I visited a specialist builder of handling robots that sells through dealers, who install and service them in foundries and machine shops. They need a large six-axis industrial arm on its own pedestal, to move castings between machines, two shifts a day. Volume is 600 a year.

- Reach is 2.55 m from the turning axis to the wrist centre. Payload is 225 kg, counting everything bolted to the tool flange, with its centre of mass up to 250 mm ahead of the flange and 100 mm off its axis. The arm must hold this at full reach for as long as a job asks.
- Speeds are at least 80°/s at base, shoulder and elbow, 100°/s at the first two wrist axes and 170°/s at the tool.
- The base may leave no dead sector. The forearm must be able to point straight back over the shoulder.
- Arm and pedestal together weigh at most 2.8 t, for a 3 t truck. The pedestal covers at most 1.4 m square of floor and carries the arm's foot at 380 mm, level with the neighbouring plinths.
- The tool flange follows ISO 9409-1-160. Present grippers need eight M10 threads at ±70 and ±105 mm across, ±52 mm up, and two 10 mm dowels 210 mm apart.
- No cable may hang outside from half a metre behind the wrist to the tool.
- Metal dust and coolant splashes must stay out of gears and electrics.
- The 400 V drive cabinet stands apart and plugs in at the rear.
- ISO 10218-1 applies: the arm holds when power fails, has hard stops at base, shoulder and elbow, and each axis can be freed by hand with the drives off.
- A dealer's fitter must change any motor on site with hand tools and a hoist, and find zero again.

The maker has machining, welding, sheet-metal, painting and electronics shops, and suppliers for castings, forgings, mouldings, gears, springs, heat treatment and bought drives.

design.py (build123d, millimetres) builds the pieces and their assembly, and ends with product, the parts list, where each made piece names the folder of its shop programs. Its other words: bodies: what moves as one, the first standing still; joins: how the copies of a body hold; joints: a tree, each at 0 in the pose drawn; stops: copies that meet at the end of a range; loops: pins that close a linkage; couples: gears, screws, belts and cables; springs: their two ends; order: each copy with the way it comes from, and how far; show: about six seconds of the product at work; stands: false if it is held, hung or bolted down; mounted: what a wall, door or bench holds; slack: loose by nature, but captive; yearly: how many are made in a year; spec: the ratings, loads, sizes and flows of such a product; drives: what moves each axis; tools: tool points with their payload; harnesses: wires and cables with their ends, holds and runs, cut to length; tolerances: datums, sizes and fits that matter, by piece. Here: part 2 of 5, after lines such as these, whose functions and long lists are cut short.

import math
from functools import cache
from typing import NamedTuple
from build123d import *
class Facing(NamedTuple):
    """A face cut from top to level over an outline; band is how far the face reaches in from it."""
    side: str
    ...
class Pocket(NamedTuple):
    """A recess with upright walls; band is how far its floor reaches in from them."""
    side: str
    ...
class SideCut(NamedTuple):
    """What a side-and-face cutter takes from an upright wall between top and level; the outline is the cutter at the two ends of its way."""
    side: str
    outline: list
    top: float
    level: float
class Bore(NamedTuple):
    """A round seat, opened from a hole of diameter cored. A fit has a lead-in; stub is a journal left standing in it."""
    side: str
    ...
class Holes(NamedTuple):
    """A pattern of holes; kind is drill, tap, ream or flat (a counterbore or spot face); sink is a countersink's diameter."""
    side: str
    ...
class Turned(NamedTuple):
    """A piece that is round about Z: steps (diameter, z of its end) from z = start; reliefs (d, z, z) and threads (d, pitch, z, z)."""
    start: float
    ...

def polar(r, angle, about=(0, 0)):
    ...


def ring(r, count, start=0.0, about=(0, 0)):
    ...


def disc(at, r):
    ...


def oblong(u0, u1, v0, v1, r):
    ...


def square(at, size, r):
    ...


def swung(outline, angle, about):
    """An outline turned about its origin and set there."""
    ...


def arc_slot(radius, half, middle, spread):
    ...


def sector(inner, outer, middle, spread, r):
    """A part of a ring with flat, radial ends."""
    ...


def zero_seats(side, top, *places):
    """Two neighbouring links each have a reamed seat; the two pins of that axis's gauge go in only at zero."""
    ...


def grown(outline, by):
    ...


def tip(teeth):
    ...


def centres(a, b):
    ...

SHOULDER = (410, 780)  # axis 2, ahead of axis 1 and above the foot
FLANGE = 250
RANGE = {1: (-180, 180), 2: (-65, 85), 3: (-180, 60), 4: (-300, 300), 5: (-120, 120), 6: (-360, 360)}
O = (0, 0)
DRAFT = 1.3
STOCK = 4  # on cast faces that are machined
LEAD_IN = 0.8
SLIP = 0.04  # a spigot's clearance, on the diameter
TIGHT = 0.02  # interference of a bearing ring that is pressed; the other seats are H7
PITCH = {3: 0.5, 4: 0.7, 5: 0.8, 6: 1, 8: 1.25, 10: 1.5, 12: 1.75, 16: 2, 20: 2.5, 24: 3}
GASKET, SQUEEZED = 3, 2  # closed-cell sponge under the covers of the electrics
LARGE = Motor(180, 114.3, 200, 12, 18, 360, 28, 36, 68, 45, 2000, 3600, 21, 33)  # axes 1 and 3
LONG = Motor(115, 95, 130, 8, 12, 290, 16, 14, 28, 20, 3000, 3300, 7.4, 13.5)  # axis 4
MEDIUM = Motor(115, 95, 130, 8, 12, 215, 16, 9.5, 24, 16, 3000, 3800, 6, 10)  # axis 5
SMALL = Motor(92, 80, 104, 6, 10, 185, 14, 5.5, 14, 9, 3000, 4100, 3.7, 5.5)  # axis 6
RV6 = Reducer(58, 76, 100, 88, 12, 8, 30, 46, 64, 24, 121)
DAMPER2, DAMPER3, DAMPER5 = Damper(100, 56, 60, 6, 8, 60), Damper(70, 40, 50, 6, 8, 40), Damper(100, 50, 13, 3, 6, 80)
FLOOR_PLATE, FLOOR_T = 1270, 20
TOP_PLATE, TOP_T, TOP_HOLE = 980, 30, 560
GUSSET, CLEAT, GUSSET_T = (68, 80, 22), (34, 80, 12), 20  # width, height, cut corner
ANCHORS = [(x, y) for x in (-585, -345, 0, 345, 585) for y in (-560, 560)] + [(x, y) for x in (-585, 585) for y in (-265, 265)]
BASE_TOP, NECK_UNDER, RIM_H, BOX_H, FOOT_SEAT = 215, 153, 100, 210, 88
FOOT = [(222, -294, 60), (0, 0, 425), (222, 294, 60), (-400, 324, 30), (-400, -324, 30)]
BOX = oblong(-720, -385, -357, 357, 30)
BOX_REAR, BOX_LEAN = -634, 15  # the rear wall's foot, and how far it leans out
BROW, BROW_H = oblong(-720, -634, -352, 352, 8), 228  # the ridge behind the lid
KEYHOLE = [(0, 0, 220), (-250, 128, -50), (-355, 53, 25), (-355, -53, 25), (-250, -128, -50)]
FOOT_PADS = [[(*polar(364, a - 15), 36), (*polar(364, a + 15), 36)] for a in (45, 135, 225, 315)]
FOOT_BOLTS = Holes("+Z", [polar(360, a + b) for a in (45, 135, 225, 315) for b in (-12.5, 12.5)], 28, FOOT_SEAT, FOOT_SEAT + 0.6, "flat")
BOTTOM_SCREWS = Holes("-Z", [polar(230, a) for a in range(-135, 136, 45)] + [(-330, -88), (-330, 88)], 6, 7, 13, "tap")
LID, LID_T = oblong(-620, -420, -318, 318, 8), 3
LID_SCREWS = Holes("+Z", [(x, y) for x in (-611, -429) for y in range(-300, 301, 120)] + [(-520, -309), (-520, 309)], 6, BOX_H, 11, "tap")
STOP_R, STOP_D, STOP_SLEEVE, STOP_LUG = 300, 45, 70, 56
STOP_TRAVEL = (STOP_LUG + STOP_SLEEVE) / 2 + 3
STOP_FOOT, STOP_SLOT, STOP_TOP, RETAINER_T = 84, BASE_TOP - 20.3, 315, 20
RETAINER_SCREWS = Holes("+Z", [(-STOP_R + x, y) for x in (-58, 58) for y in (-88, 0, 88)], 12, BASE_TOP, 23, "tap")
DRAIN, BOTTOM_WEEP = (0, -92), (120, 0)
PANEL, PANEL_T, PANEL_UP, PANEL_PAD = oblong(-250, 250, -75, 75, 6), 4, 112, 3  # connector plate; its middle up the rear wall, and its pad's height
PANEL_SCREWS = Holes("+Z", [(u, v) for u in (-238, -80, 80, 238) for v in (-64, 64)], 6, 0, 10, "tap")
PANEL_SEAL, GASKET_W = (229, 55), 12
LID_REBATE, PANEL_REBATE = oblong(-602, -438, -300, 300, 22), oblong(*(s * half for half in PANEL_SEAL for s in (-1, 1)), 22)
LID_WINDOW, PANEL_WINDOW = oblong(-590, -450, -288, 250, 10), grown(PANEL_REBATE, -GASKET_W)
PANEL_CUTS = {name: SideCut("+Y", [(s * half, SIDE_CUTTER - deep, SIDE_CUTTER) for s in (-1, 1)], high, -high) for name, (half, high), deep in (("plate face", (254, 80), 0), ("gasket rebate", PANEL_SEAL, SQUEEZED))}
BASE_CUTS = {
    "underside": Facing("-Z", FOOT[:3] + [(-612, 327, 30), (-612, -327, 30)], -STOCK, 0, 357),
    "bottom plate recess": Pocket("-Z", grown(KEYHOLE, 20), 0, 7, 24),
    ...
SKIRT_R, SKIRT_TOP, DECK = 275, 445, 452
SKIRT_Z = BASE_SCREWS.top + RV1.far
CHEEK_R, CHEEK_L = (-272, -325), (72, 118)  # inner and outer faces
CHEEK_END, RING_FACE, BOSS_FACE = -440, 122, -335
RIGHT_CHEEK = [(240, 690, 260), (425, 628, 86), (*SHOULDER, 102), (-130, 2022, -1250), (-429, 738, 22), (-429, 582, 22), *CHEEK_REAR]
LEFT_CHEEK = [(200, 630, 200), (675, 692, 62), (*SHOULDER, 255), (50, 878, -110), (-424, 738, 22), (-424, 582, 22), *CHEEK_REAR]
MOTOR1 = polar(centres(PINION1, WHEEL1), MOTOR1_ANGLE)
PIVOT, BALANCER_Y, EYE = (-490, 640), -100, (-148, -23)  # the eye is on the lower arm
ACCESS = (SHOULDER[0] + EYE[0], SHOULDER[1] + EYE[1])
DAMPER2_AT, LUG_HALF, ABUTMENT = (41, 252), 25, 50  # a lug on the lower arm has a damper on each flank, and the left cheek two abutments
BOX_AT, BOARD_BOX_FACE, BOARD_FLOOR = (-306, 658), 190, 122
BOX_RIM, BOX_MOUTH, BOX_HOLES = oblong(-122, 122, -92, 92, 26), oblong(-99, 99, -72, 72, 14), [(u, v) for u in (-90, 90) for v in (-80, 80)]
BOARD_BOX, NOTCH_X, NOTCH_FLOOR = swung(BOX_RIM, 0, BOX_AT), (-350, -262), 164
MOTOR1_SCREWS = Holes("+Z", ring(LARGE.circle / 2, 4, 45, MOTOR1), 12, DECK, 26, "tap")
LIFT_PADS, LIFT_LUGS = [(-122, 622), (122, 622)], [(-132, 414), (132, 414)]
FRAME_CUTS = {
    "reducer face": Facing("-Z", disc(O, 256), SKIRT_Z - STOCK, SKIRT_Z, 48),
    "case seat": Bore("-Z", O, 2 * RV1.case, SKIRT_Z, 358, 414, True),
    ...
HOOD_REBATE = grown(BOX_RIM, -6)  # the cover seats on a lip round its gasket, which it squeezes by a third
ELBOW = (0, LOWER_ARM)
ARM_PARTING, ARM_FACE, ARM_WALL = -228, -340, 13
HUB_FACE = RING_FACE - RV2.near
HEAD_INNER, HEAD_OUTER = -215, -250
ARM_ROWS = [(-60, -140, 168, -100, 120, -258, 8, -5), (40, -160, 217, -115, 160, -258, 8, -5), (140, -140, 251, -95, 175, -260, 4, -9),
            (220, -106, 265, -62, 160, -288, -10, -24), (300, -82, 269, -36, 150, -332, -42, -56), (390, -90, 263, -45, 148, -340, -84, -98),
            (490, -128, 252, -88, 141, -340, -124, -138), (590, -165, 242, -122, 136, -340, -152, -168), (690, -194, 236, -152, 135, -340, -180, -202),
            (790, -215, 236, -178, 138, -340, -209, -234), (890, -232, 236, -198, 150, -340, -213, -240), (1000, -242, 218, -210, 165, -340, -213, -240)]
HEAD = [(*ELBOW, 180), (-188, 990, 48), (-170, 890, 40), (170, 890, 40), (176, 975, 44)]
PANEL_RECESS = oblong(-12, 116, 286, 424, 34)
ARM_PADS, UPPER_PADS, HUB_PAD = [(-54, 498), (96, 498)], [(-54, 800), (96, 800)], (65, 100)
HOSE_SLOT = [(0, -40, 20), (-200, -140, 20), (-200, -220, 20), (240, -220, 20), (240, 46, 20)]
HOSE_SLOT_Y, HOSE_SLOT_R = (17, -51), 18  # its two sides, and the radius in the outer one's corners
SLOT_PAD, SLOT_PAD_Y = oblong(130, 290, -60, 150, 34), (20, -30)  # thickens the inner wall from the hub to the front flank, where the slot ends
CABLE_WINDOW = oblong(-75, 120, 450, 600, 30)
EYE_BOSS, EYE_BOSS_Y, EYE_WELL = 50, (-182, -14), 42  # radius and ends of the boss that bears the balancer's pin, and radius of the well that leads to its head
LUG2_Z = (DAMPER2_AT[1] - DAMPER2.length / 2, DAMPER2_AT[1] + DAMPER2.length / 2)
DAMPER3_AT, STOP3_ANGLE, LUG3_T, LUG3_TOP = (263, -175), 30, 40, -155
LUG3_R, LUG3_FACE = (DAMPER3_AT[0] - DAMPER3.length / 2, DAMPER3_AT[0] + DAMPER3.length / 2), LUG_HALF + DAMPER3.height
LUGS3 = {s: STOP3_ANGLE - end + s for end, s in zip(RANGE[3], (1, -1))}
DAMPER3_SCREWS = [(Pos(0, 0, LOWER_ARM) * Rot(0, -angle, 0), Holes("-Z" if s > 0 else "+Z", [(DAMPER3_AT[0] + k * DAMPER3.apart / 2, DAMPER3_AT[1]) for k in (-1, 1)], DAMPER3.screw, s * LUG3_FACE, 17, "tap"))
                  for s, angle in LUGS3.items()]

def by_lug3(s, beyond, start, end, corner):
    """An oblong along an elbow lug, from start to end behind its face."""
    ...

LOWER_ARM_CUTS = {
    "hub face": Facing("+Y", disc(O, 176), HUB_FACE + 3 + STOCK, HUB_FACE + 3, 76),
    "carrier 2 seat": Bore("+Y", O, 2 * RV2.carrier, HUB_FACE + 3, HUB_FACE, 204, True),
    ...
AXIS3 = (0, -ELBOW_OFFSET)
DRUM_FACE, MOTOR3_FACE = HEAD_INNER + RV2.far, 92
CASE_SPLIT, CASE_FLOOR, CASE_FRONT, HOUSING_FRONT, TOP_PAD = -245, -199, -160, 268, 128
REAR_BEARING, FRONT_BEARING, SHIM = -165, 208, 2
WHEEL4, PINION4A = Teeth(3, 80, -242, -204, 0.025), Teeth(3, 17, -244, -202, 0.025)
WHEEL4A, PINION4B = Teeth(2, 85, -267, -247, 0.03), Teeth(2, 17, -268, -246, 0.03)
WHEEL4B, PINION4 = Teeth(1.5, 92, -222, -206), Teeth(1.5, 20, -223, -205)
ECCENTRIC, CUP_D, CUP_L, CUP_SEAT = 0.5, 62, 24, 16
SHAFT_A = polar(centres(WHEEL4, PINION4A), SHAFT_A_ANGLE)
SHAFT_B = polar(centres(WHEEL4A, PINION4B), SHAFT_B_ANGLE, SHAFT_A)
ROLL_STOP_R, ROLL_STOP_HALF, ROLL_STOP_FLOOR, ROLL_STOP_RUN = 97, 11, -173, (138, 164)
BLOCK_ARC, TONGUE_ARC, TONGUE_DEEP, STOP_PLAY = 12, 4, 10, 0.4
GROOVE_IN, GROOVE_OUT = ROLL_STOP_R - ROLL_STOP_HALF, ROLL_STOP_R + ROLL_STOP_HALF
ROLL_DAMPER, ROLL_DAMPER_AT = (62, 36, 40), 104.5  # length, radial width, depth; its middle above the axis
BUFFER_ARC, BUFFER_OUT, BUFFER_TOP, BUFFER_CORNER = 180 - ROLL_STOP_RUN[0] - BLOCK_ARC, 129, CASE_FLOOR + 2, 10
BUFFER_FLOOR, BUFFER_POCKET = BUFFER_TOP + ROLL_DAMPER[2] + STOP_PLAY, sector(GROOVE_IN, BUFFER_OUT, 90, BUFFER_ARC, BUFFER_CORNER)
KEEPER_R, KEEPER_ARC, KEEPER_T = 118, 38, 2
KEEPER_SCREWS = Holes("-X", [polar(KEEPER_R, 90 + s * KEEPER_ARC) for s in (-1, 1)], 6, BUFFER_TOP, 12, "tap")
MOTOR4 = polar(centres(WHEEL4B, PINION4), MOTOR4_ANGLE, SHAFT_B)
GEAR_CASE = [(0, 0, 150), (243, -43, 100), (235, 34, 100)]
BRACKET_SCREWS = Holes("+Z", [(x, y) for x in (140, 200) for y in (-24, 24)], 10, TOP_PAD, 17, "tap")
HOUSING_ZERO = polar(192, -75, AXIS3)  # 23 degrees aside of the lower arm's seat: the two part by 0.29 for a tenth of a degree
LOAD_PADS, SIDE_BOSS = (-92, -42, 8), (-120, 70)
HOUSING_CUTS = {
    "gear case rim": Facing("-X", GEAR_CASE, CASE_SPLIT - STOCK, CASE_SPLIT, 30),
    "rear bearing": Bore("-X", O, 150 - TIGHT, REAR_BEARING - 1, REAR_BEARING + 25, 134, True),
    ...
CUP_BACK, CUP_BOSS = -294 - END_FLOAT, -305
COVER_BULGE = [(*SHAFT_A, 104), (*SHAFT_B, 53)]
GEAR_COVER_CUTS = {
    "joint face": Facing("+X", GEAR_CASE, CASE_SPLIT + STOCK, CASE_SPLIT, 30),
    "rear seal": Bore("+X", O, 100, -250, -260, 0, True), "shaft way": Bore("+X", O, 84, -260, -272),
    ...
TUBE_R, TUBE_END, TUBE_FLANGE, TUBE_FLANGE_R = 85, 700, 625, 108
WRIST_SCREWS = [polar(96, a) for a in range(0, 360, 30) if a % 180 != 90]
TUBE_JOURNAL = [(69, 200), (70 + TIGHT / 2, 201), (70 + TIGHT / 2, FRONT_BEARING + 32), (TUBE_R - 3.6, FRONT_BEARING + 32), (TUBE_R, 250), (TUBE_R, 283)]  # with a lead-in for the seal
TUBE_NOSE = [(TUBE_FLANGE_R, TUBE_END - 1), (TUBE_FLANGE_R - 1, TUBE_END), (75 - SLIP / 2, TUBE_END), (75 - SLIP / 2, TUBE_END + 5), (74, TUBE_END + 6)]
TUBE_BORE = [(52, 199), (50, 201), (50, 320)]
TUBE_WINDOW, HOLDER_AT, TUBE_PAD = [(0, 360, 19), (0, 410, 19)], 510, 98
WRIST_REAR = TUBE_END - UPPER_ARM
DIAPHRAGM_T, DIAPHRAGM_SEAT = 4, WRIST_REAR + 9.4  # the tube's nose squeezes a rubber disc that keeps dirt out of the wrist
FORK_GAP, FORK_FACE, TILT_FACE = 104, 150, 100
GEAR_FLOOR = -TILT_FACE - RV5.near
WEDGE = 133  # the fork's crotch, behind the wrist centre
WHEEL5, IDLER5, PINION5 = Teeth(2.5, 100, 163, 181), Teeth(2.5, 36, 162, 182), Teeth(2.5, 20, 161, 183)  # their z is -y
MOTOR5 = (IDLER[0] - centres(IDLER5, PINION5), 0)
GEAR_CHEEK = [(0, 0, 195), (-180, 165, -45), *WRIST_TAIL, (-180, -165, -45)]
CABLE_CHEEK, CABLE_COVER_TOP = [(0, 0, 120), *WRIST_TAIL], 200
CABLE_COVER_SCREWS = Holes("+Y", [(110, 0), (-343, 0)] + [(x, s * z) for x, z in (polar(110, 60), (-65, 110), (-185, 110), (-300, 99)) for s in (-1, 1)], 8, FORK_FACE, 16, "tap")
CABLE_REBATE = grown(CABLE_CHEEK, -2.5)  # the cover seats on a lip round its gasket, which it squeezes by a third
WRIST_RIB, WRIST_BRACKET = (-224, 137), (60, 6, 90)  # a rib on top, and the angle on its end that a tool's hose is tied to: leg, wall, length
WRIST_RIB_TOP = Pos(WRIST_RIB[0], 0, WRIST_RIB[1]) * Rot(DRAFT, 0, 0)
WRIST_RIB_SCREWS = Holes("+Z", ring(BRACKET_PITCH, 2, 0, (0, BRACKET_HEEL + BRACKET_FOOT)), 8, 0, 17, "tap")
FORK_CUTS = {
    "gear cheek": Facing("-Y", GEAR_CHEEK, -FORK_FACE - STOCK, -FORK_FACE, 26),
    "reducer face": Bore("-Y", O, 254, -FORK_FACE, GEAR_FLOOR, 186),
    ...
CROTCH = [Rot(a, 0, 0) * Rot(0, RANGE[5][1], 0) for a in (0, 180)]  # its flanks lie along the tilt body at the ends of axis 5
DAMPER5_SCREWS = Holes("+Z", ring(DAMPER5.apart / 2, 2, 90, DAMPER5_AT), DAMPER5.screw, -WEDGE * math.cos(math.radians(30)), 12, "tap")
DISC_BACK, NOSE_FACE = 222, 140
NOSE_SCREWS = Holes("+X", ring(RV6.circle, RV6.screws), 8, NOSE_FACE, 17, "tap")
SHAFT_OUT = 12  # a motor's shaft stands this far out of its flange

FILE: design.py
WHEEL4_CUTS = {"stop groove": Pocket("+Z", arc_slot(ROLL_STOP_R, ROLL_STOP_HALF, 0, ROLL_STOP_RUN[1] + TONGUE_ARC), WHEEL4.end, WHEEL4.end - TONGUE_DEEP, ROLL_STOP_HALF)}
# Milled from the block, in tiers of (outline, height)
ROLL_STOP_H = ROLL_STOP_FLOOR - WHEEL4.end + TONGUE_DEEP - 2 * STOP_PLAY
ROLL_STOP = [(sector(GROOVE_IN + STOP_PLAY, GROOVE_OUT - STOP_PLAY, 90, BLOCK_ARC, 1), ROLL_STOP_H - TONGUE_DEEP - 1), (arc_slot(ROLL_STOP_R, ROLL_STOP_HALF - STOP_PLAY, 90, TONGUE_ARC), ROLL_STOP_H)]
SHOE_BACK, SHOE_TOE = sector(GROOVE_IN + STOP_PLAY, BUFFER_OUT - STOP_PLAY, 90, BUFFER_ARC, BUFFER_CORNER), ROLL_DAMPER[0] / 2 + 2
BUFFER_SHOE = [([SHOE_BACK[0], *((SHOE_TOE, math.sqrt(r ** 2 - SHOE_TOE ** 2), 2) for r in (BUFFER_OUT - STOP_PLAY - 2, GROOVE_IN + STOP_PLAY + 2)), *SHOE_BACK[4:]], ROLL_DAMPER[2])]
CUP = Turned(0, [(CUP_D - 0.02, CUP_L), (12, 50), (9, 60)], chamfer=0.5, reliefs=[(9.4, CUP_L, CUP_L + 4)], threads=[(12, PITCH[12], CUP_L + 4, 50)])
CUP_CUTS = {"bearing seat": Bore("-Z", (ECCENTRIC, 0), 52, 0, CUP_SEAT, 0, True), "relief": Bore("-Z", (ECCENTRIC, 0), 42, CUP_SEAT, CUP_SEAT + 2),
            "tommy hole": Holes("+X", [(0, 55)], 4, 4.5, 10)}  # it points along the throw
SHAFT_A_BLANK = Turned(-286, [(25 + TIGHT / 2, -271), (31, -268), (40.08, WHEEL4A.end), (43, PINION4A.start), (tip(PINION4A), PINION4A.end), (31, -198), (25 + TIGHT / 2, -183)], chamfer=0.5)
WHEEL4A_BLANK = Turned(WHEEL4A.start, [(tip(WHEEL4A), WHEEL4A.end)], [(40, WHEEL4A.end)], 0.5)
SHAFT_B_BLANK = Turned(-286, [(20 + TIGHT / 2, -271), (26, PINION4B.start), (tip(PINION4B), PINION4B.end), (28, WHEEL4B.start), (24.05, -198), (20 + TIGHT / 2, -183)], chamfer=0.5)
WHEEL4B_BLANK = Turned(WHEEL4B.start, [(tip(WHEEL4B), WHEEL4B.end)], [(24, WHEEL4B.end)], 0.5)
PINION4_BLANK = Turned(PINION4.start, [(tip(PINION4), PINION4.end), (24, CASE_FRONT - SHAFT_OUT), (MEDIUM.socket + 0.03, -148)], chamfer=0.5)
TUBE_CUTS = {
    "wrist screws": Holes("+Z", WRIST_SCREWS, 13.5, TUBE_END, TUBE_END - TUBE_FLANGE + 1), "wrist dowel": Holes("+Z", [(0, -92)], 10, TUBE_END, 13, "ream"),
    "holder screw": Holes("-Y", [(0, HOLDER_AT)], 11, -TUBE_PAD, 30), "zero seat": zero_seats("+Y", TUBE_PAD, (0, 560)),
    "accessory holes": Holes("-Y", [(-20, 335), (20, 335)], 8, -TUBE_PAD, 14, "tap"),
}
# A smooth liner runs from the roll shaft's mouth into the wrist. The cables are drawn through it with their plugs on, and twist in it over its whole length
LINER_D, LINER_BORE, LINER_Z = 58, 54, (-266, 714)
WRIST_BUNDLES, TURN_LEADS = (7.2, 10), (5.2, 5)  # power and signal: across what goes to the wrist, and across motor 6's own leads
POST_T, POST_FOOT, POST_RING, POST_EAR, POST_SLIT = 20, 69.95, 40, (57, 15.5), 3  # a slit collar round the liner, whose foot stands on the tube's wall
POST_HALF = [(math.sqrt((LINER_D / 2 + 1) ** 2 - (POST_SLIT / 2 + 1) ** 2), POST_SLIT / 2 + 1, 1), (POST_EAR[0] - 1, POST_SLIT / 2 + 1, 1), (POST_EAR[0] - 3, POST_EAR[1] - 3, 3),
             (POST_RING, POST_EAR[1] + 3, -3), (0, 0, POST_RING), (*polar(POST_FOOT - 4, 166), 4)]
POST_OUTLINE = [*((u, -v, r) for u, v, r in POST_HALF[::-1]), (0, 0, -LINER_D / 2), *POST_HALF, (0, 0, POST_FOOT)]
PINCH_AT = (48, POST_T / 2)
HOLDER_POST_CUTS = {"screw": Holes("-X", [(0, POST_T / 2)], 10, -POST_FOOT, 27, "tap"), "pinch hole": Holes("+Y", [PINCH_AT], 6.6, POST_EAR[1], POST_EAR[1] - 1),
                    "pinch thread": Holes("+Y", [PINCH_AT], 6, -POST_SLIT / 2, 17, "tap")}

PLATE5 = Turned(124, [(156 - SLIP, -GEAR_FLOOR), (190, 146)], [(MEDIUM.spigot, 129), (60, 146)], 0.5)
IDLER_AT = (centres(IDLER5, PINION5), 0)
PLATE5_CUTS = {
    "screws": Holes("+Z", ring(86, 6, 30), 9, 146, 17), "motor screws": Holes("-Z", ring(MEDIUM.circle / 2, 4, 45), 8, PLATE5.start, 15, "tap"),
    "idler seat": Bore("+Z", IDLER_AT, 20, 146, 133.5, 0, True), "idler screw": Holes("+Z", [IDLER_AT], 9, 133.5, 11),
}
PINION5_BLANK = Turned(112, [(MEDIUM.socket + 0.03, PLATE5.start + SHAFT_OUT), (26, PINION5.start), (tip(PINION5), PINION5.end)], chamfer=0.5)
IDLER_PIN = Turned(134, [(20.04, 146), (46, IDLER5.start - 0.5), (26, 165), (19.99, 178.7)], chamfer=0.5)  # its flange keeps the gear on the bearing
IDLER_PIN_CUTS = {"foot screw": Holes("-Z", [O], 8, IDLER_PIN.start, 18, "tap"), "bearing screw": Holes("+Z", [O], 6, 178.7, 12, "tap")}
IDLER5_BLANK = Turned(IDLER5.start, [(tip(IDLER5), IDLER5.end)], [(42, 165), (47 - TIGHT, IDLER5.end)], 0.5)
INPUT5_FLANGE = (64, 13)  # on the bend reducer's input shaft
WHEEL5_BLANK = Turned(WHEEL5.start, [(tip(WHEEL5), WHEEL5.end)], [(INPUT5_FLANGE[0], 170), (24, WHEEL5.end)], 0.5)
WHEEL5_CUTS = {"screws": Holes("+Z", ring(23, 6), 6.6, WHEEL5.end, 12)}
INPUT5_FACE = WHEEL5_BLANK.inside[0][1] - TILT_FACE
TRUNNION = Turned(72, [(66.08, TILT_FACE + 1), (70 + TIGHT, 123), (78, 128)], [(54, 128)])
TRUNNION_SPACER = Turned(TILT_FACE, [(78, 107)], [(70.3, 107)], 0.5)
PLATE6 = Turned(135, [(146 - SLIP, NOSE_FACE), (200, DISC_BACK - RV6.far)], [(SMALL.spigot, 140), (60, 156), (2 * RV6.case, DISC_BACK - RV6.far)], 0.5)
PLATE6_CUTS = {"screws": Holes("+Z", NOSE_SCREWS.at, 9, 176, 37), "motor screws": Holes("-Z", ring(SMALL.circle / 2, 4, 45), 6, PLATE6.start, 12, "tap")}
# ISO 9409-1-160-11-M12 tool flange
TOOL_DISC = Turned(219, [(136, 228), (200, FLANGE)], [(2 * RV6.carrier, DISC_BACK), (24, 242), (100, FLANGE)], 0.8)
DISC_SCREWS, TOOL_HOLES = ring(36, 8, 22.5), ring(80, 12)
TOOL_DISC_CUTS = {
    "counterbores": Holes("+Z", DISC_SCREWS, 18, 242, 10, "flat"), "screws": Holes("+Z", DISC_SCREWS, 11, 232, 11),
    "tool holes": Holes("+Z", TOOL_HOLES[1:], 12, FLANGE, 26, "tap"), "pin hole": Holes("+Z", TOOL_HOLES[:1], 12, FLANGE, 14, "ream"),
    "zero seat": zero_seats("-X", -100, (0, 239)),
}
ADAPTER_END, ADAPTER_PLATE_T = 430, 10
ADAPTER = Turned(244, [(100 - SLIP, FLANGE), (240, 266), (138, ADAPTER_END)])
ADAPTER_ROOM = [(0, 200), (40, 200), (40, 266), (46, 286), (46, 480), (0, 480)]
ADAPTER_CUTS = {"tool screws": Holes("-Z", TOOL_HOLES[1:], 13.5, FLANGE, 17), "tool pin": Holes("-Z", TOOL_HOLES[:1], 12, FLANGE, 18, "ream"),
                "plate screws": Holes("+Z", ring(57.5, 6), 10, ADAPTER_END, 23, "tap"), "plate dowels": Holes("+Z", ring(57.5, 2, 90), 10, ADAPTER_END, 15, "ream")}
ADAPTER_PLATE_CUTS = {  # the face that a tool is bolted to
    "screws": Holes("+Z", ADAPTER_CUTS["plate screws"].at, 11, ADAPTER_PLATE_T, 12, sink=22.8),
    "dowels": Holes("+Z", ADAPTER_CUTS["plate dowels"].at + ring(105, 2), 10, ADAPTER_PLATE_T, 12, "ream"),
    "tool holes": Holes("+Z", [(x, y) for x in (-105, -70, 70, 105) for y in (-52, 52)], 10, ADAPTER_PLATE_T, 13, "tap"),
}


# ---------------------------------------------------------------- Flat pieces
class Plate(NamedTuple):
    thickness: float
    outline: list
    openings: list = []


def bolt_holes(places, d):
    return [disc(at, d / 2) for at in places]


def gusset(width, height, corner):
    return [(1, 1, 1), (width - 2, 2, 2), (width - 3, height - corner, 3), (width - corner, height - 3, 3), (1, height - 1, 1)]


POWER_SOCKET, SIGNAL_SOCKET, EARTH_POINT, DRAIN_PORT = (-60, 0), (60, 0), (-190, 0), (150, -32)  # on the connector plate
EARTH_WASHER, BRACKET_WASHER = 0.7, 2  # lock washers
SOCKET_SCREWS = [(POWER_SOCKET[0] + u, v) for u in (-65, 65) for v in (-16, 16)] + ring(20, 4, 45, SIGNAL_SOCKET)
TAB_X, TAB_START, TAB_R, TAB_K, TAB_L = (248, 356), -306, 8, 0.43, 72  # the hose bracket's end is bent down to carry the elbow clamps
TAB_ALLOWANCE = math.pi / 2 * (TAB_R + TAB_K * 6)
TAB_END = TAB_START - TAB_ALLOWANCE - TAB_L
PLATES = {
    "floor plate": Plate(FLOOR_T, square(O, FLOOR_PLATE, 6), bolt_holes(ANCHORS, 22)),
    "top plate": Plate(TOP_T, square(O, TOP_PLATE, 6), [disc(O, TOP_HOLE / 2)]),
    "gusset": Plate(GUSSET_T, gusset(*GUSSET)),
    "cleat": Plate(GUSSET_T, gusset(*CLEAT)),
    "bottom plate": Plate(2, grown(KEYHOLE, 19), bolt_holes(BOTTOM_SCREWS.at, 7) + bolt_holes([BOTTOM_WEEP], 8)),  # with a weep hole
    "rear cover": Plate(LID_T, LID, bolt_holes(LID_SCREWS.at, 7)),
    "connector plate": Plate(PANEL_T, PANEL, [*bolt_holes(PANEL_SCREWS.at, 7), oblong(POWER_SOCKET[0] - 57, POWER_SOCKET[0] + 57, -19, 19, 3), disc(SIGNAL_SOCKET, 13)]),
    "stop pin retainer": Plate(RETAINER_T, oblong(-STOP_R - 75, -STOP_R + 75, -121, 121, 22), [[(-STOP_R, s * (STOP_TRAVEL + 1), STOP_D / 2 + 4) for s in (-1, 1)]]),
    "hose bracket": Plate(6, [(132, 26, 12), (132, -26, 12), (TAB_X[0] - 38, -150, -38), (TAB_X[0] + 10, TAB_END + 10, 10), (TAB_X[1] - 10, TAB_END + 10, 10),
                              (TAB_X[1] - 10, -150, 10), (322, 50, 20), (266, 58, 12)],
                          [*bolt_holes(BRACKET_SCREWS.at, 11), *(oblong(x - 4, x + 4, 38, 58, 3) for x in (279, 301, 323))]),
    "holder cap": Plate(8, square(O, 52, 6), bolt_holes([O], 11)),
    "adapter plate": Plate(ADAPTER_PLATE_T, oblong(-125, 125, -72, 72, 8), bolt_holes([O], 70)),
    "buffer keeper": Plate(KEEPER_T, arc_slot(KEEPER_R, 9, 90, KEEPER_ARC), bolt_holes(KEEPER_SCREWS.at, 7)),
    "preload shim": Plate(SHIM, disc(O, 61), bolt_holes([O], 110.5)),  # ground to the thickness that preloads the tube's bearings
    "holder post": Plate(POST_T, POST_OUTLINE),
    "wrist diaphragm": Plate(DIAPHRAGM_T, disc(O, 74.5), bolt_holes([O], LINER_D - 0.6)),  # it slips over the liner
    "board cover gasket": Plate(GASKET, grown(HOOD_REBATE, -0.3), [BOX_MOUTH, *bolt_holes(BOX_HOLES, 7)]),
    "rear cover gasket": Plate(GASKET, grown(LID_REBATE, -0.3), [grown(LID_REBATE, -GASKET_W)]),
    "connector plate gasket": Plate(GASKET, grown(PANEL_REBATE, -0.3), [PANEL_WINDOW]),
    "wrist cover gasket": Plate(GASKET, grown(CABLE_REBATE, -0.3), [grown(CABLE_CHEEK, -20), *bolt_holes(CABLE_COVER_SCREWS.at, 8.5)]),
}
CONNECTOR_PLATE_CUTS = {"socket screws": Holes("+Z", SOCKET_SCREWS, 4, 4, 6, "tap"), "earth point": Holes("+Z", [EARTH_POINT], 6, 4, 6, "tap"),
                        "drain port": Holes("+Z", [DRAIN_PORT], 16, 4, 7, "tap", 1.5)}
RETAINER_CUTS = {"screws": Holes("+Z", RETAINER_SCREWS.at, 13.5, RETAINER_T, RETAINER_T + 1)}


# ---------------------------------------------------------------- What holds the cables
class Clamp(NamedTuple):
    power: float  # bores
    signal: float
    apart: float
    height: float  # of the bores; the block is twice as high
    screws: float  # apart
    deep: float = 26


TRUNK_CLAMP, HOSE_CLAMP, ARM_CLAMP = Clamp(15.4, 5.3, 32, 17, 76), Clamp(28.5, 28.5, 32, 17, 76), Clamp(28.5, 28.5, 60, 22, 150)
ELBOW_CLAMP, ROLL_CLAMP = Clamp(28.5, 28.5, 0, 19, 45), Clamp(*WRIST_BUNDLES, 18, 12, 48)
ELBOW_CLAMPS = [((292, 64), 90), ((342, 90), 0)]  # place on the tab, and the hose's slope: power comes up from below, signal in from the front
HOSE_BRACKET_CUTS = {"clamp screws": Holes("+Y", [hole for at, slope in ELBOW_CLAMPS for hole in ring(ELBOW_CLAMP.screws / 2, 2, slope + 90, at)], 6, TAB_START - TAB_R, 8, "tap")}
ENTRY_Z, ENTRY_BORES = (567.4, 587.1), [((-332, 177), 7), ((-290, 177), 16.5)]  # the board box's wall, and the power and signal bundles that pass it
GROMMET_L, GROMMET_Y, GROMMET_HOLES, WRIST_HOLES = 16, 73, [(0, -12), O], [(-11, 0), (11, 0)]  # slit grommets in the trunnion and in the liner's mouth
BASE_CLAMP_X, DECK_CLAMP_X, DECK_CLAMP_Y, ROLL_CLAMP_AT = -470, (112, 206), -14, (20, -104)
TIE_MOUNTS = [(x, z) for x in (84, -172) for z in (484, 524)]
CHEEK_MOUNTS, BARREL_MOUNTS = [(-190, 80), (-268, -84)], [(10, -14), (10, 14)]
BASE_CUTS["clamp screws"] = Holes("-Z", [(BASE_CLAMP_X, s * TRUNK_CLAMP.screws / 2) for s in (-1, 1)], 6, 0, 15, "tap")
FRAME_CUTS["clamp screws"] = Holes("+Z", [(x, DECK_CLAMP_Y + s * TRUNK_CLAMP.screws / 2) for x in DECK_CLAMP_X for s in (-1, 1)], 6, DECK, 13, "tap")
FRAME_CUTS["tie mount screws"] = Holes("+Y", TIE_MOUNTS, 6, CHEEK_L[1], 12, "tap")
GEAR_COVER_CUTS["clamp screws"] = Holes("-X", [(ROLL_CLAMP_AT[0] + s * ROLL_CLAMP.screws / 2, ROLL_CLAMP_AT[1]) for s in (-1, 1)], 6, -267, 13, "tap")
HOUSING_CUTS["tie mount seats"] = Holes("+Y", BARREL_MOUNTS, 24, 105, 5, "flat")
HOUSING_CUTS["tie mount screws"] = Holes("+Y", BARREL_MOUNTS, 6, 100, 12, "tap")
FORK_CUTS["tie mount screws"] = Holes("+Y", CHEEK_MOUNTS, 6, 125, 12, "tap")
# Sockets on the motors: place, the way that they look, diameter
ROUND_SOCKETS = [((LARGE.frame / 2 + 14, 24, LARGE.length - 85), (1, 0, 0), 27), ((LARGE.frame / 2 + 14, -24, LARGE.length - 85), (1, 0, 0), 16)]
ROLL_SOCKETS = [((-20, 0, LONG.length + 10), (0, 0, 1), 21), ((20, 0, LONG.length + 10), (0, 0, 1), 16)]
BEND_SOCKETS = [((0, -24, MEDIUM.length + 4), (0, 0, 1), 20), ((0, 24, MEDIUM.length + 4), (0, 0, 1), 15)]
TURN_SOCKETS = [((SMALL.frame / 2 + 4, y, PLATE6.start), (1, 0, 0), d) for (_, y), d in zip(GROMMET_HOLES, (11, 10))]  # glands: motor 6 comes with its leads


# ================================================================ Features
def way(side):
    return Vector(*((1 if side[0] == "+" else -1) * (side[1] == axis) for axis in "XYZ"))


def spot(side, at, level):
    return Vector({"X": (level, *at), "Y": (at[0], level, at[1]), "Z": (*at, level)}[side[-1]])


def seat(side, at, level):
    """The place on a face, with z pointing out of it."""
    return Plane(spot(side, at, level), x_dir=(0, 0, -1) if side[1] == "X" else (1, 0, 0), z_dir=way(side)).location


def wrap(outline):
    """For each circle of an outline, the outward directions at which the line meets and leaves it."""
    leaves = [math.degrees(math.atan2(b[1] - a[1], b[0] - a[0]) - math.acos(round((a[2] - b[2]) / math.dist(a[:2], b[:2]), 12))) for a, b in zip(outline, outline[1:] + outline[:1])]
    return [(a, a + (b - a) % 360 if c[2] >= 0 else a - (a - b) % 360) for c, a, b in zip(outline, leaves[-1:] + leaves, leaves)]


def profile(axis, outline, level):
    """The sketch of an outline, square to an axis."""
    with BuildSketch({"X": Plane.YZ.offset(level), "Y": Plane.XZ.offset(-level), "Z": Plane.XY.offset(level)}[axis]) as sketch:
        if len(outline) == 1:
            with Locations(outline[0][:2]):
                Circle(outline[0][2])
        else:
            arcs = [[polar(r, t, (u, v)) for t in (a, (a + b) / 2, b)] for (u, v, r), (a, b) in zip(outline, wrap(outline))]
            with BuildLine():
                for arc, following in zip(arcs, arcs[1:] + arcs[:1]):
                    ThreePointArc(*arc)
                    if math.dist(arc[2], following[0]) > 1e-6:
                        Line(arc[2], following[0])
            make_face()
    return sketch.sketch


def slab(axis, outline, start, end, edge=0.0, draft=DRAFT):
    """An outline drawn from one level to another with draft, its far edge rounded."""
    along = way(("+" if end > start else "-") + axis)
    face = profile(axis, outline, start).face()
    with BuildPart() as part:
        extrude(face if face.normal_at().dot(along) > 0 else -face, abs(end - start), taper=draft)
        if edge:
            fillet(part.faces().sort_by(Axis((0, 0, 0), along))[-1].edges(), edge)
    return part.part


def prism(axis, outline, start, end):
    return slab(axis, outline, start, end, draft=0)


def spun(axis, points, at=O):
    """A half section (r, level) or (r, level, corner radius) revolved about an axis."""
    with BuildPart() as part:
        with BuildSketch(Plane.XZ) as section:
            with BuildLine():
                Polyline([p[:2] for p in points], close=True)
            make_face()
            for r, level, corner in (p for p in points if len(p) > 2):
                fillet(section.vertices().sort_by_distance((r, level, 0))[0], corner)
        revolve(axis=Axis.Z)
    return seat("+" + axis, at, 0) * part.part


def drill_size(holes):
    return round(holes.d - (holes.pitch or PITCH[holes.d]) + 0.001, 1) if holes.kind == "tap" else holes.d


def drill_depth(holes):
    return holes.depth + 2 * (holes.pitch or PITCH[holes.d]) if holes.kind == "tap" else holes.depth


def hole(holes):
    """One hole of a pattern, from z = 0 down."""
    r, core, deep = holes.d / 2, drill_size(holes) / 2, drill_depth(holes)
    if holes.kind == "flat" or holes.kind == "ream" and holes.d > 25:
        return spun("Z", [(0, 0), (r, 0), (r, -deep), (0, -deep)])
    step = [(r, -holes.depth), (core, -holes.depth)] if core < r else []
    mouth = [(holes.sink / 2 + 1, 1), (r, r - holes.sink / 2)] if holes.sink else [(r, 1)]
    return spun("Z", [(0, 1), *mouth, *step, (core, -deep), (0, -deep - 0.6 * core)])


def swept(cut):
    """The room that a face, pocket, bore or hole pattern takes."""
    if isinstance(cut, Holes):
        tool = hole(cut)
        return [seat(cut.side, at, cut.top) * tool for at in cut.at]
    if isinstance(cut, Bore):
        r, deep, lead, stub = cut.d / 2, abs(cut.top - cut.level), LEAD_IN * cut.fit, cut.stub / 2
        wall = [(r + lead + 0.5, 0.5), (r, -lead)] if lead and not stub else [(r, 0.5)]
        middle = [(stub, -deep), (stub, -lead), (stub - lead - 0.5, 0.5)] if stub else [(0, -deep), (0, 0.5)]
        return [seat(cut.side, cut.at, cut.top) * spun("Z", [*wall, (r, -deep), *middle])]
    if isinstance(cut, SideCut):
        return [prism(cut.side[1], cut.outline, cut.level, cut.top)]
    outline = grown(cut.outline, 8) if isinstance(cut, Facing) else cut.outline
    return [prism(cut.side[1], outline, cut.level, cut.top + math.copysign(0.5, cut.top - cut.level))]


def machine(cuts, place=Location()):
    """Takes faces, pockets, bores and holes off the piece that is being built."""
    for kinds in ((Facing, Pocket, SideCut), (Bore,), (Holes,)):
        if tools := [place * tool for cut in cuts.values() if isinstance(cut, kinds) for tool in swept(cut)]:
            add(tools, mode=Mode.SUBTRACT)


def blend(part, radius):
    """Fillets the seam that the last feature made."""
    fillet(part.edges(Select.NEW), radius)


# ================================================================ Castings: the outside, the room that cores leave, then the machining
def rear_wall(inward=0):
    """The base's leaning rear face, with x across the base and z pointing out."""
    return Plane((BOX_REAR, 0, 0), x_dir=(0, -1, 0), z_dir=spot("Y", polar(1, 180 + BOX_LEAN), 0)).offset(-inward)


def panel_face():
    return rear_wall().location * Pos(0, PANEL_UP, PANEL_PAD)


@cache
def base_outside():
    with BuildPart() as base:
        add(slab("Z", BOX, -STOCK, BOX_H, 10))
        add(slab("Z", BROW, 180, BROW_H, 6))
        split(bisect_by=rear_wall(), keep=Keep.BOTTOM)
        add(slab("Z", FOOT, -STOCK, RIM_H, 12))
        blend(base, 8)
        add(spun("Z", [(0, 90), (338, 90), (338, 98), (185, 152, 25), (185, 186, 10), (212, 200, 6), (211, BASE_TOP + STOCK), (0, BASE_TOP + STOCK)]))
        blend(base, 8)
        add(slab("Z", oblong(-420, -110, -128, 128, 30), 90, 204, 8))  # cable tunnel
        blend(base, 8)
        add(slab("Z", BASE_CUTS["stop pad"].outline, 195, BASE_TOP + STOCK))
        add(slab("Z", grown(LID, 2), BOX_H - 2, BOX_H + STOCK))
        add(panel_face() * slab("Z", grown(PANEL, 2), -2 * PANEL_PAD, STOCK))
    return base.part


@cache
def base_pockets():
    with BuildPart() as pockets:
        add(slab("Z", grown(FOOT[:3], -17) + [(-364, 317, 20), (-364, -317, 20)], -STOCK - 1, 85, 8, 2))
        add(slab("Z", grown(KEYHOLE, 30), 90, -STOCK - 2, draft=2), mode=Mode.SUBTRACT)
        add([slab("Z", grown(pad, 12), 90, 70, 5) for pad in FOOT_PADS], mode=Mode.SUBTRACT)
        add([slab("Z", [(x, y, 31), (1.4 * x, 1.4 * y, 9)], 90, -STOCK - 2) for x, y in FOOT_BOLTS.at], mode=Mode.SUBTRACT)
    return pockets.part


@cache
def base_room():
    with BuildPart() as room:
        add(slab("Z", grown(BOX, -15), 13, BOX_H - 19, 6))
        add(slab("Z", oblong(-720, -649, -330, 330, 8), 180, BROW_H - 15, 6))
        split(bisect_by=rear_wall(15), keep=Keep.BOTTOM)
        add(slab("Z", KEYHOLE, -STOCK - 2, 112, 10))
        add(spun("Z", [(0, 100), (200, 100), (168, 134), (166, 149), (122, 149, 6), (116, 186, 12), (47, 186), (46, 250), (0, 250)]))
        add(slab("Z", oblong(-440, -232, -70, 70, 20), 40, 180, 12))
        add(slab("Z", oblong(-436, -228, -106, 106, 20), 104, 178, 12))
        add(slab("Z", oblong(-260, -180, -66, 66, 20), 40, 166, 12))
        add(slab("Z", LID_WINDOW, 170, 250))
        add(panel_face() * slab("Z", PANEL_WINDOW, 27, -33))
    return room.part


def make_base():
    with BuildPart() as base:
        add(base_outside())
        add(base_pockets(), mode=Mode.SUBTRACT)
        add(base_room(), mode=Mode.SUBTRACT)
        machine(BASE_CUTS)
        machine({**PANEL_CUTS, "screws": PANEL_SCREWS}, panel_face())
    return base.part


def shoulder_abutments():
    """The blocks that the dampers meet one degree past each end of axis 2."""
    r, face = DAMPER2_AT[1], LUG_HALF + DAMPER2.height
    return [swung(oblong(r - DAMPER2.length / 2, r + DAMPER2.length / 2, *sorted((s * face, s * (face + ABUTMENT))), 5), 90 - end + s, SHOULDER) for end, s in zip(RANGE[2], (1, -1))]

@cache
def frame_outside():
    with BuildPart() as frame:
        add(slab("Y", RIGHT_CHEEK, 0, CHEEK_R[1], 8))
        with BuildSketch(Plane.XY.offset(400)):  # the cheek steps in ahead of the deck and tapers behind it
            Polygon((236, -326), (236, -340), (540, -340), (540, -306), (274, -306), align=None)
            Polygon((-470, -317), (-470, -340), (-250, -340), (-250, -326), align=None)
        extrude(amount=520, mode=Mode.SUBTRACT)
        add(slab("Y", LEFT_CHEEK, 0, CHEEK_L[1], 8))
        add(spun("Z", [(0, SKIRT_Z - STOCK), (262, SKIRT_Z - STOCK), (SKIRT_R, 345, 20), (SKIRT_R - 6, SKIRT_TOP), (0, SKIRT_TOP)]))
        add(slab("Y", disc(SHOULDER, 234), 100, RING_FACE + STOCK))
        add(slab("Y", disc(SHOULDER, 74), -290, BOSS_FACE - STOCK, draft=4))
        blend(frame, 8)
        add(slab("Y", disc(ACCESS, 72), -290, BOSS_FACE + 1, 7, 4))
        for at in LIFT_PADS:
            add(slab("Y", disc(at, 23), -318, -331, 2, 15))
            blend(frame, 4)
        for x, z in LIFT_LUGS:
            add(slab("Y", [(x, z, 29), (x, z + 28, 29)], -200, -331, 3))
            blend(frame, 8)
        add(slab("Y", oblong(-26, 26, 398, 466, 8), -240, -332, 2))  # calibration pads
        add(slab("Y", oblong(-42, 42, 326, 390, 8), -240, -318, 2))
        add(slab("Y", oblong(MOTOR1[0] - 99, MOTOR1[0] + 99, 404, DECK + 8, 14), 100, MOTOR1[1] + 92))
        add(slab("Y", oblong(MOTOR1[0] - 66, MOTOR1[0] + 66, 346, 440, 26), 150, MOTOR1[1] + 66, 16))
        blend(frame, 8)
        add(slab("Y", BOARD_BOX, 100, BOARD_BOX_FACE + STOCK))
        add(slab("Y", swung(BOX_MOUTH, 0, BOX_AT), BOARD_BOX_FACE + STOCK + 1, BOARD_FLOOR + 3, 5, 2), mode=Mode.SUBTRACT)
        for y in (-STOP_LUG / 2, STOP_LUG / 2):  # lug that meets the stop pin
            add(slab("Y", [(284, 267, 12), (316, 267, 12), (316, 466, 12), (270, 436, 12), (270, 362, 12)], 0, y, 3))
    return frame.part


@cache
def frame_gap():
    """The room between the cheeks."""
    with BuildPart() as gap:
        add(prism("Y", [(-500, DECK + 30, 30), (222, DECK + 228, 228), (366, 495, -5), (460, 430, 20), (730, 440, 30), (730, 1070, 30), (-500, 1070, 30)], CHEEK_R[0], CHEEK_L[0]))
        for block in shoulder_abutments():
            add(prism("Y", block, CHEEK_L[0] + 1, DAMPER2_AT[0] - DAMPER2.width / 2), mode=Mode.SUBTRACT)
        add(slab("Y", disc(SHOULDER, 186), 60, 170))
        add(slab("Y", oblong(108, 214, 458, 548, 24), 60, 160))  # cable window
        add(slab("Y", oblong(70, 290, 762, 900, 30), CHEEK_R[0] + 1, -284, 6, 5))  # room for the arm's back
        add(slab("Y", oblong(-190, 190, 480, 585, 40), CHEEK_R[0] + 1, -307, 10, 5))
        add(slab("Y", oblong(-190, 170, 650, 720, 30), CHEEK_R[0] + 1, -307, 10, 5))
    return gap.part


@cache
def frame_room():
    with BuildPart() as room:
        add(spun("Z", [(0, 300), (211, 300), (211, 430, 14), (92, 430, 8), (88, 403), (48, 403), (48, DECK), (0, DECK)]))
        add([slab("Z", disc(at, 17), 431, 412, draft=3) for at in MOTOR1_SCREWS.at[2:]], mode=Mode.SUBTRACT)  # bosses keep these screws out of the oil
        add(prism("Z", disc(MOTOR1, 47), 365, 412))
    return room.part


def make_frame():
    with BuildPart() as frame:
        add(frame_outside())
        add([frame_gap(), frame_room()], mode=Mode.SUBTRACT)
        machine(FRAME_CUTS)
    return frame.part


def even(rows, count=23):
    """Rows at even steps, on smooth curves that pass through the given ones and never overshoot them."""
    rates = [[(v - u) / (b[0] - a[0]) for u, v in zip(a, b)] for a, b in zip(rows, rows[1:])]
    slopes = [rates[0], *([2 * p * q / (p + q) if p * q > 0 else 0 for p, q in zip(a, b)] for a, b in zip(rates, rates[1:])), rates[-1]]
    for z in (rows[0][0] + (rows[-1][0] - rows[0][0]) * i / (count - 1) for i in range(count)):
        k = min(sum(row[0] <= z for row in rows), len(rates)) - 1
        h = rows[k + 1][0] - rows[k][0]
        t = (z - rows[k][0]) / h
        yield [(1 + 2 * t) * (1 - t) ** 2 * a + t * (1 - t) ** 2 * h * p + t * t * (3 - 2 * t) * b + t * t * (t - 1) * h * q for a, b, p, q in zip(rows[k], rows[k + 1], slopes[k], slopes[k + 1])]


def arm_section(z, corners):
    with BuildSketch(Plane.XY.offset(z)) as section:
        with BuildLine():
            Polyline([c[:2] for c in corners], close=True)
        make_face()
        for x, y, r in (c for c in corners if len(c) > 2):
            fillet(section.vertices().sort_by_distance((x, y, 0))[0], r)
    return section.sketch


@cache
def lower_arm_outside():
    sections, lean = [], math.tan(math.radians(2))
    for z, back, front, flat0, flat1, outer, inner, _ in even(ARM_ROWS):
        land, deep = (ARM_PARTING - outer) * 0.3, inner - ARM_PARTING
        r, soft = min(0.5 * deep, 34), 0.25 * (ARM_PARTING - outer)
        sections.append(arm_section(z, [(back, ARM_PARTING), (back + 1.6 * land * lean, ARM_PARTING - 1.6 * land, 1.4 * soft), (flat0, outer, 1.4 * soft), (flat1, outer, soft),
                                        (front - land * lean, ARM_PARTING - land, soft), (front, ARM_PARTING), (front - deep * lean, inner, r), (back + deep * lean, inner, r)]))
    with BuildPart() as arm:
        loft(sections)
        add(spun("Y", [(0, -243), (470, -243, 22), (505, -350), (0, -350)], (0, 1410)), mode=Mode.SUBTRACT)  # the scoop round the mouth
        add(slab("Y", HEAD, ARM_PARTING, HEAD_OUTER, 12, 3))
        add(slab("Y", disc(ELBOW, 40), ARM_PARTING, HEAD_OUTER - 4, 3))
        add(slab("Y", HEAD, ARM_PARTING, -217, 4, 3))
        add(slab("Y", disc(ELBOW, 176), -222, HEAD_INNER + 3 + STOCK))
        add(Rot(0, 90, 0) * spun("Y", [(0, -270), (56, -270), (62, -264), (194, -264, 20), (196, ARM_PARTING + 1), (189, 20, 10), (178, 22), (176, HUB_FACE + 3 + STOCK), (0, HUB_FACE + 3 + STOCK)]))
        add(slab("Y", PANEL_RECESS, -345, -322, 4, 12), mode=Mode.SUBTRACT)
        for at in ARM_PADS:
            add(slab("Y", disc(at, 24), -332, ARM_FACE - 5, 2, 15))
        add([slab("Y", disc(at, 20), -335, ARM_FACE - 2, 1.5, 15) for at in UPPER_PADS])
        add(slab("Y", disc(HUB_PAD, 29), -258, -267, 2, 15))
        add(slab("Y", oblong(-44, 44, 150, LUG2_Z[1] + 8, 14), -54, 10, 4))  # the stop lugs and their root
        add(slab("Y", oblong(-LUG_HALF - 5, LUG_HALF + 5, *LUG2_Z, 6), 5, 68))
        add([slab("Y", by_lug3(s, 1, -5, LUG3_T, 6), -222, LUG3_TOP) for s in LUGS3])
    return arm.part


EYE_SLOT = [(-128, 6, 50), (-250, 270, 20), (-300, 270, 20), (-300, -260, 20), (-70, -260, 20)]


@cache
def lower_arm_rooms():
    sections = []
    for z, back, front, flat0, flat1, outer, _, floor in even(ARM_ROWS):
        land, inset, top = (ARM_PARTING - outer) * 0.3, ARM_WALL + 2, outer + ARM_WALL
        side = inset + 0.035 * max(floor - ARM_PARTING, 0)
        sections.append(arm_section(z, [(back + inset, max(ARM_PARTING - 1.6 * land + 5, top + 14), 8), (flat0 + 6, top, 8), (flat1 - 5, top, 8),
                                        (front - inset, max(ARM_PARTING - land + 5, top + 16), 6), (front - side - 4, floor, 6), (back + side + 4, floor, 6)]))
    with BuildPart() as room:
        loft(sections)
        add(spun("Y", [(180, -249, 12), (174, 6, 12), (108, 22), (104, 120), (0, 120), (0, -249)]))
        add(slab("Y", SLOT_PAD, *SLOT_PAD_Y, 10, 15), mode=Mode.SUBTRACT)
        blend(room, 6)
        add(spun("Y", [(0, -260), (54, -260), (50, -188, 6), (0, -188)]), mode=Mode.SUBTRACT)  # the shoulder shaft's boss
        add(prism("Y", grown(EYE_SLOT, 13), BALANCER_Y - 48, BALANCER_Y + 48), mode=Mode.SUBTRACT)
        add(prism("Y", [(*EYE, EYE_BOSS), (EYE[0] - 60, EYE[1], 56)], *EYE_BOSS_Y), mode=Mode.SUBTRACT)
        add(prism("Y", disc(EYE, EYE_WELL), -280, EYE_BOSS_Y[0]), mode=Mode.SUBTRACT)
        add(prism("Y", grown(PANEL_RECESS, 12), -350, -310), mode=Mode.SUBTRACT)
        add(prism("Y", oblong(-300, 300, 880, 1100, 20), HEAD_OUTER - 0.5, -200), mode=Mode.SUBTRACT)
        add(slab("Y", CABLE_WINDOW, -215, -50))
        add(slab("Y", HOSE_SLOT, *HOSE_SLOT_Y, HOSE_SLOT_R, 0))
    return [room.part, prism("Y", EYE_SLOT, BALANCER_Y - 35, BALANCER_Y + 35), *(slab("Y", disc(at, 26), -300, -176) for at in (EYE, O)),
            slab("Y", disc(EYE, 25 - STOCK), -180, BALANCER_Y)]  # the pin's outer seat is cored through to the slot


def make_lower_arm():
    with BuildPart() as arm:
        add(lower_arm_outside())
        add(lower_arm_rooms(), mode=Mode.SUBTRACT)
        machine(LOWER_ARM_CUTS)
        add([place * tool for place, holes in DAMPER3_SCREWS for tool in swept(holes)], mode=Mode.SUBTRACT)
    return arm.part


@cache
def arm_housing_outside():
    with BuildPart() as housing:
        add(spun("X", [(0, -200), (104, -200), (104, 85, 20), (125, 112, 12), (125, HOUSING_FRONT + STOCK), (0, HOUSING_FRONT + STOCK)]))
        add(slab("X", GEAR_CASE, CASE_SPLIT - STOCK, CASE_FRONT - 4, 18))
        blend(housing, 8)
        add(slab("X", square(MOTOR4, 124, 24), CASE_FRONT - 10, CASE_FRONT + STOCK))
        add(spun("Y", [(0, DRUM_FACE - STOCK), (226, DRUM_FACE - STOCK), (230, 0), (229, 30, 22), (140, 30, 14), (126, MOTOR3_FACE + STOCK), (0, MOTOR3_FACE + STOCK)], AXIS3))
        for inner, outer, end in ((LUG3_R[0] + 1, LUG3_R[1] - 3, -194), (208, 250, DRUM_FACE - STOCK + 1)):  # the stop lug and its root
            add(slab("Y", swung(oblong(inner, outer, -LUG_HALF - 1.5, LUG_HALF + 1.5, 7), STOP3_ANGLE, AXIS3), -88, end, 3))
        add(slab("Y", disc(HOUSING_ZERO, 14), 24, 40, 2, 6))
        for y in (-42, 42):
            add(slab("Y", oblong(105, 250, 90, TOP_PAD + STOCK, 6), 0, y))
            add(slab("Y", oblong(-116, 32, 80, 107, 6), 0, y / 3, 3))
            add([slab("Y", oblong(x - 14, x + 14, 82, 114, 6), 0, y / 2.5, 3) for x in LOAD_PADS])
        add(slab("X", [(0, 0, 139), (*polar(127, 121), 12), (-68, 62, 10), (68, 62, 10), (*polar(127, 59), 12)], CASE_FRONT - 16, BUFFER_FLOOR + 10, 6))  # over the roll buffer
        add(slab("Y", disc(SIDE_BOSS, 19), -50, -94, 3, 3))
    return housing.part


@cache
def arm_housing_rooms():
    with BuildPart() as barrel:
        add(spun("X", [(0, -230), (81.5, -230), (80.5, REAR_BEARING - 1), (68, REAR_BEARING - 1), (68, -120), (76, -100), (76, 120), (87, 200), (87, 320), (0, 320)]))
        add(slab("X", grown(GEAR_CASE, -19), CASE_SPLIT - 10, CASE_FLOOR, 3))
        add(slab("X", disc(SHAFT_B, 75), CASE_SPLIT - 10, CASE_FLOOR - 3))
    with BuildPart() as drum:
        add(spun("Y", [(0, -180), (178, -180), (178, -94), (213, -88, 6), (215, 16, 12), (112, 16, 10), (76, 60), (0, 60)], AXIS3))
        add(spun("X", [(0, -300), (90, -300), (90, 110), (102, 200), (102, 300), (0, 300)]), mode=Mode.SUBTRACT)
        add(prism("X", grown(GEAR_CASE, -4), -300, CASE_FLOOR + 15), mode=Mode.SUBTRACT)
        add(prism("X", disc(O, 116), -300, ROLL_STOP_FLOOR + 11), mode=Mode.SUBTRACT)
    return [barrel.part, drum.part]


def make_arm_housing():
    with BuildPart() as housing:
        add(arm_housing_outside())
        add(arm_housing_rooms(), mode=Mode.SUBTRACT)
        machine(HOUSING_CUTS)
    return housing.part


def machined(outside, hollow, cuts):
    with BuildPart() as piece:
        add(outside)
        add(hollow, mode=Mode.SUBTRACT)
        machine(cuts)
    return piece.part


@cache
def gear_cover_casting():
    with BuildPart() as cover:
        add(slab("X", GEAR_CASE, CASE_SPLIT + STOCK, -267, 10, 3))
        add(slab("X", COVER_BULGE, -260, CUP_BOSS, 12, 5))
        blend(cover, 8)
    with BuildPart() as hollow:
        add(slab("X", grown(GEAR_CASE, -24), CASE_SPLIT + STOCK + 1, -256, 4, 3))
        add(slab("X", disc(O, 57), -260, -250, draft=3), mode=Mode.SUBTRACT)
        add(slab("X", [(*at, 11) for at in GEAR_COVER_CUTS["clamp screws"].at], -260, -247, draft=3), mode=Mode.SUBTRACT)  # keeps the clamp's screws out of the oil
        add(slab("X", [(*SHAFT_A, 91), (*SHAFT_B, 39)], CASE_SPLIT + STOCK + 1, -271, 2, 2))
    return cover.part, hollow.part


def make_gear_cover():
    return machined(*gear_cover_casting(), GEAR_COVER_CUTS)


def arm_tube_outside(stock=0):
    """With stock, the casting before it is turned."""
    if stock:
        rear = [(0, 200 - stock), (70 + stock, 200 - stock), (70 + stock, TUBE_JOURNAL[2][1] - stock), (TUBE_R + stock, TUBE_JOURNAL[2][1] - stock), (TUBE_R + stock, 280)]
        front = [(TUBE_FLANGE_R + stock, TUBE_FLANGE - stock), (TUBE_FLANGE_R + stock, TUBE_END + 6 + stock), (0, TUBE_END + 6 + stock)]
    else:
        rear = [(0, 200), *TUBE_JOURNAL]
        front = [(TUBE_R + 1, TUBE_FLANGE - 3), (TUBE_R + 1, TUBE_FLANGE), (TUBE_FLANGE_R, TUBE_FLANGE), *TUBE_NOSE, (0, TUBE_END + 6)]
    with BuildPart() as tube:
        add(spun("Z", [*rear, (TUBE_R - 1, 284), (TUBE_R - 1, TUBE_FLANGE - 3), *front]))
        for y in (-TUBE_PAD, TUBE_PAD):
            add(slab("Y", oblong(-37, 37, 318, 612, 16), 0.7 * y, y, 5, 6))
            blend(tube, 8)
    return tube.part


@cache
def arm_tube_room():
    with BuildPart() as room:
        add(spun("Z", [(0, 150), (46, 150), (46, 324), (70, 334, 8), (70, 760), (0, 760)]))
        add(slab("Y", grown(TUBE_WINDOW, 1), -55, -130))
    return room.part


def make_arm_tube():
    with BuildPart() as tube:
        add(arm_tube_outside())
        add(arm_tube_room(), mode=Mode.SUBTRACT)
        add(spun("Z", [(0, 199), *TUBE_BORE, (0, TUBE_BORE[-1][1])]), mode=Mode.SUBTRACT)
        machine(TUBE_CUTS)
    return tube.part


@cache
def fork_outside():
    with BuildPart() as fork:
        add(slab("Y", grown(GEAR_CHEEK, 3), 0, -FORK_FACE - STOCK))
        add(slab("Y", grown(CABLE_CHEEK, 3), 0, FORK_FACE + STOCK))
        add(spun("X", [(0, WRIST_REAR - STOCK), (109, WRIST_REAR - STOCK), (111, -340, 20), (146, -290, 60), (148, -140), (0, -140)]))
        add(slab("Y", oblong(WRIST_RIB[0] - 35, WRIST_RIB[0] + 35, 104, WRIST_RIB[1], 8), 0, 1 - FORK_FACE, 2))
        add(slab("Y", grown(GEAR_CHEEK, -20), -FORK_FACE - STOCK - 1, GEAR_FLOOR - 3, 4, 2), mode=Mode.SUBTRACT)
        add(slab("Y", grown(CABLE_CHEEK, -20), FORK_FACE + STOCK + 1, 125, 4, 2), mode=Mode.SUBTRACT)
    return fork.part


def fork_gap():
    """The room that the tilt body swings in."""
    nose = -WEDGE - 40 / math.cos(math.radians(30))
    ends = [(*polar(60, s * 30, polar(270, s * 120, (nose, 0))), 20) for s in (1, -1)]
    return prism("Y", [ends[0], (nose, 0, -40), ends[1], (230, ends[1][1], 20), (230, ends[0][1], 20)], -FORK_GAP, FORK_GAP)


@cache
def fork_rooms():
    with BuildPart() as gap:
        add(fork_gap())
        add(slab("Y", disc(O, 96), -90, -190))
    with BuildPart() as motor:
        add(spun("Y", [(0, -190), (71, -190), (73, -100), (80, -100), (80, 0), (74, 190), (0, 190)], MOTOR5))
        add(slab("Y", oblong(-331, -250, -46, 46, 20), -62, 190))
        add(prism("X", disc(O, 50), WRIST_REAR - 50, -300))
    return [gap.part, motor.part]


def make_wrist_fork():
    with BuildPart() as fork:
        add(fork_outside())
        add(fork_rooms(), mode=Mode.SUBTRACT)
        machine(FORK_CUTS)
        machine({"bracket screws": WRIST_RIB_SCREWS}, WRIST_RIB_TOP)
        add([flank * tool for flank in CROTCH for tool in swept(DAMPER5_SCREWS)], mode=Mode.SUBTRACT)
    return fork.part
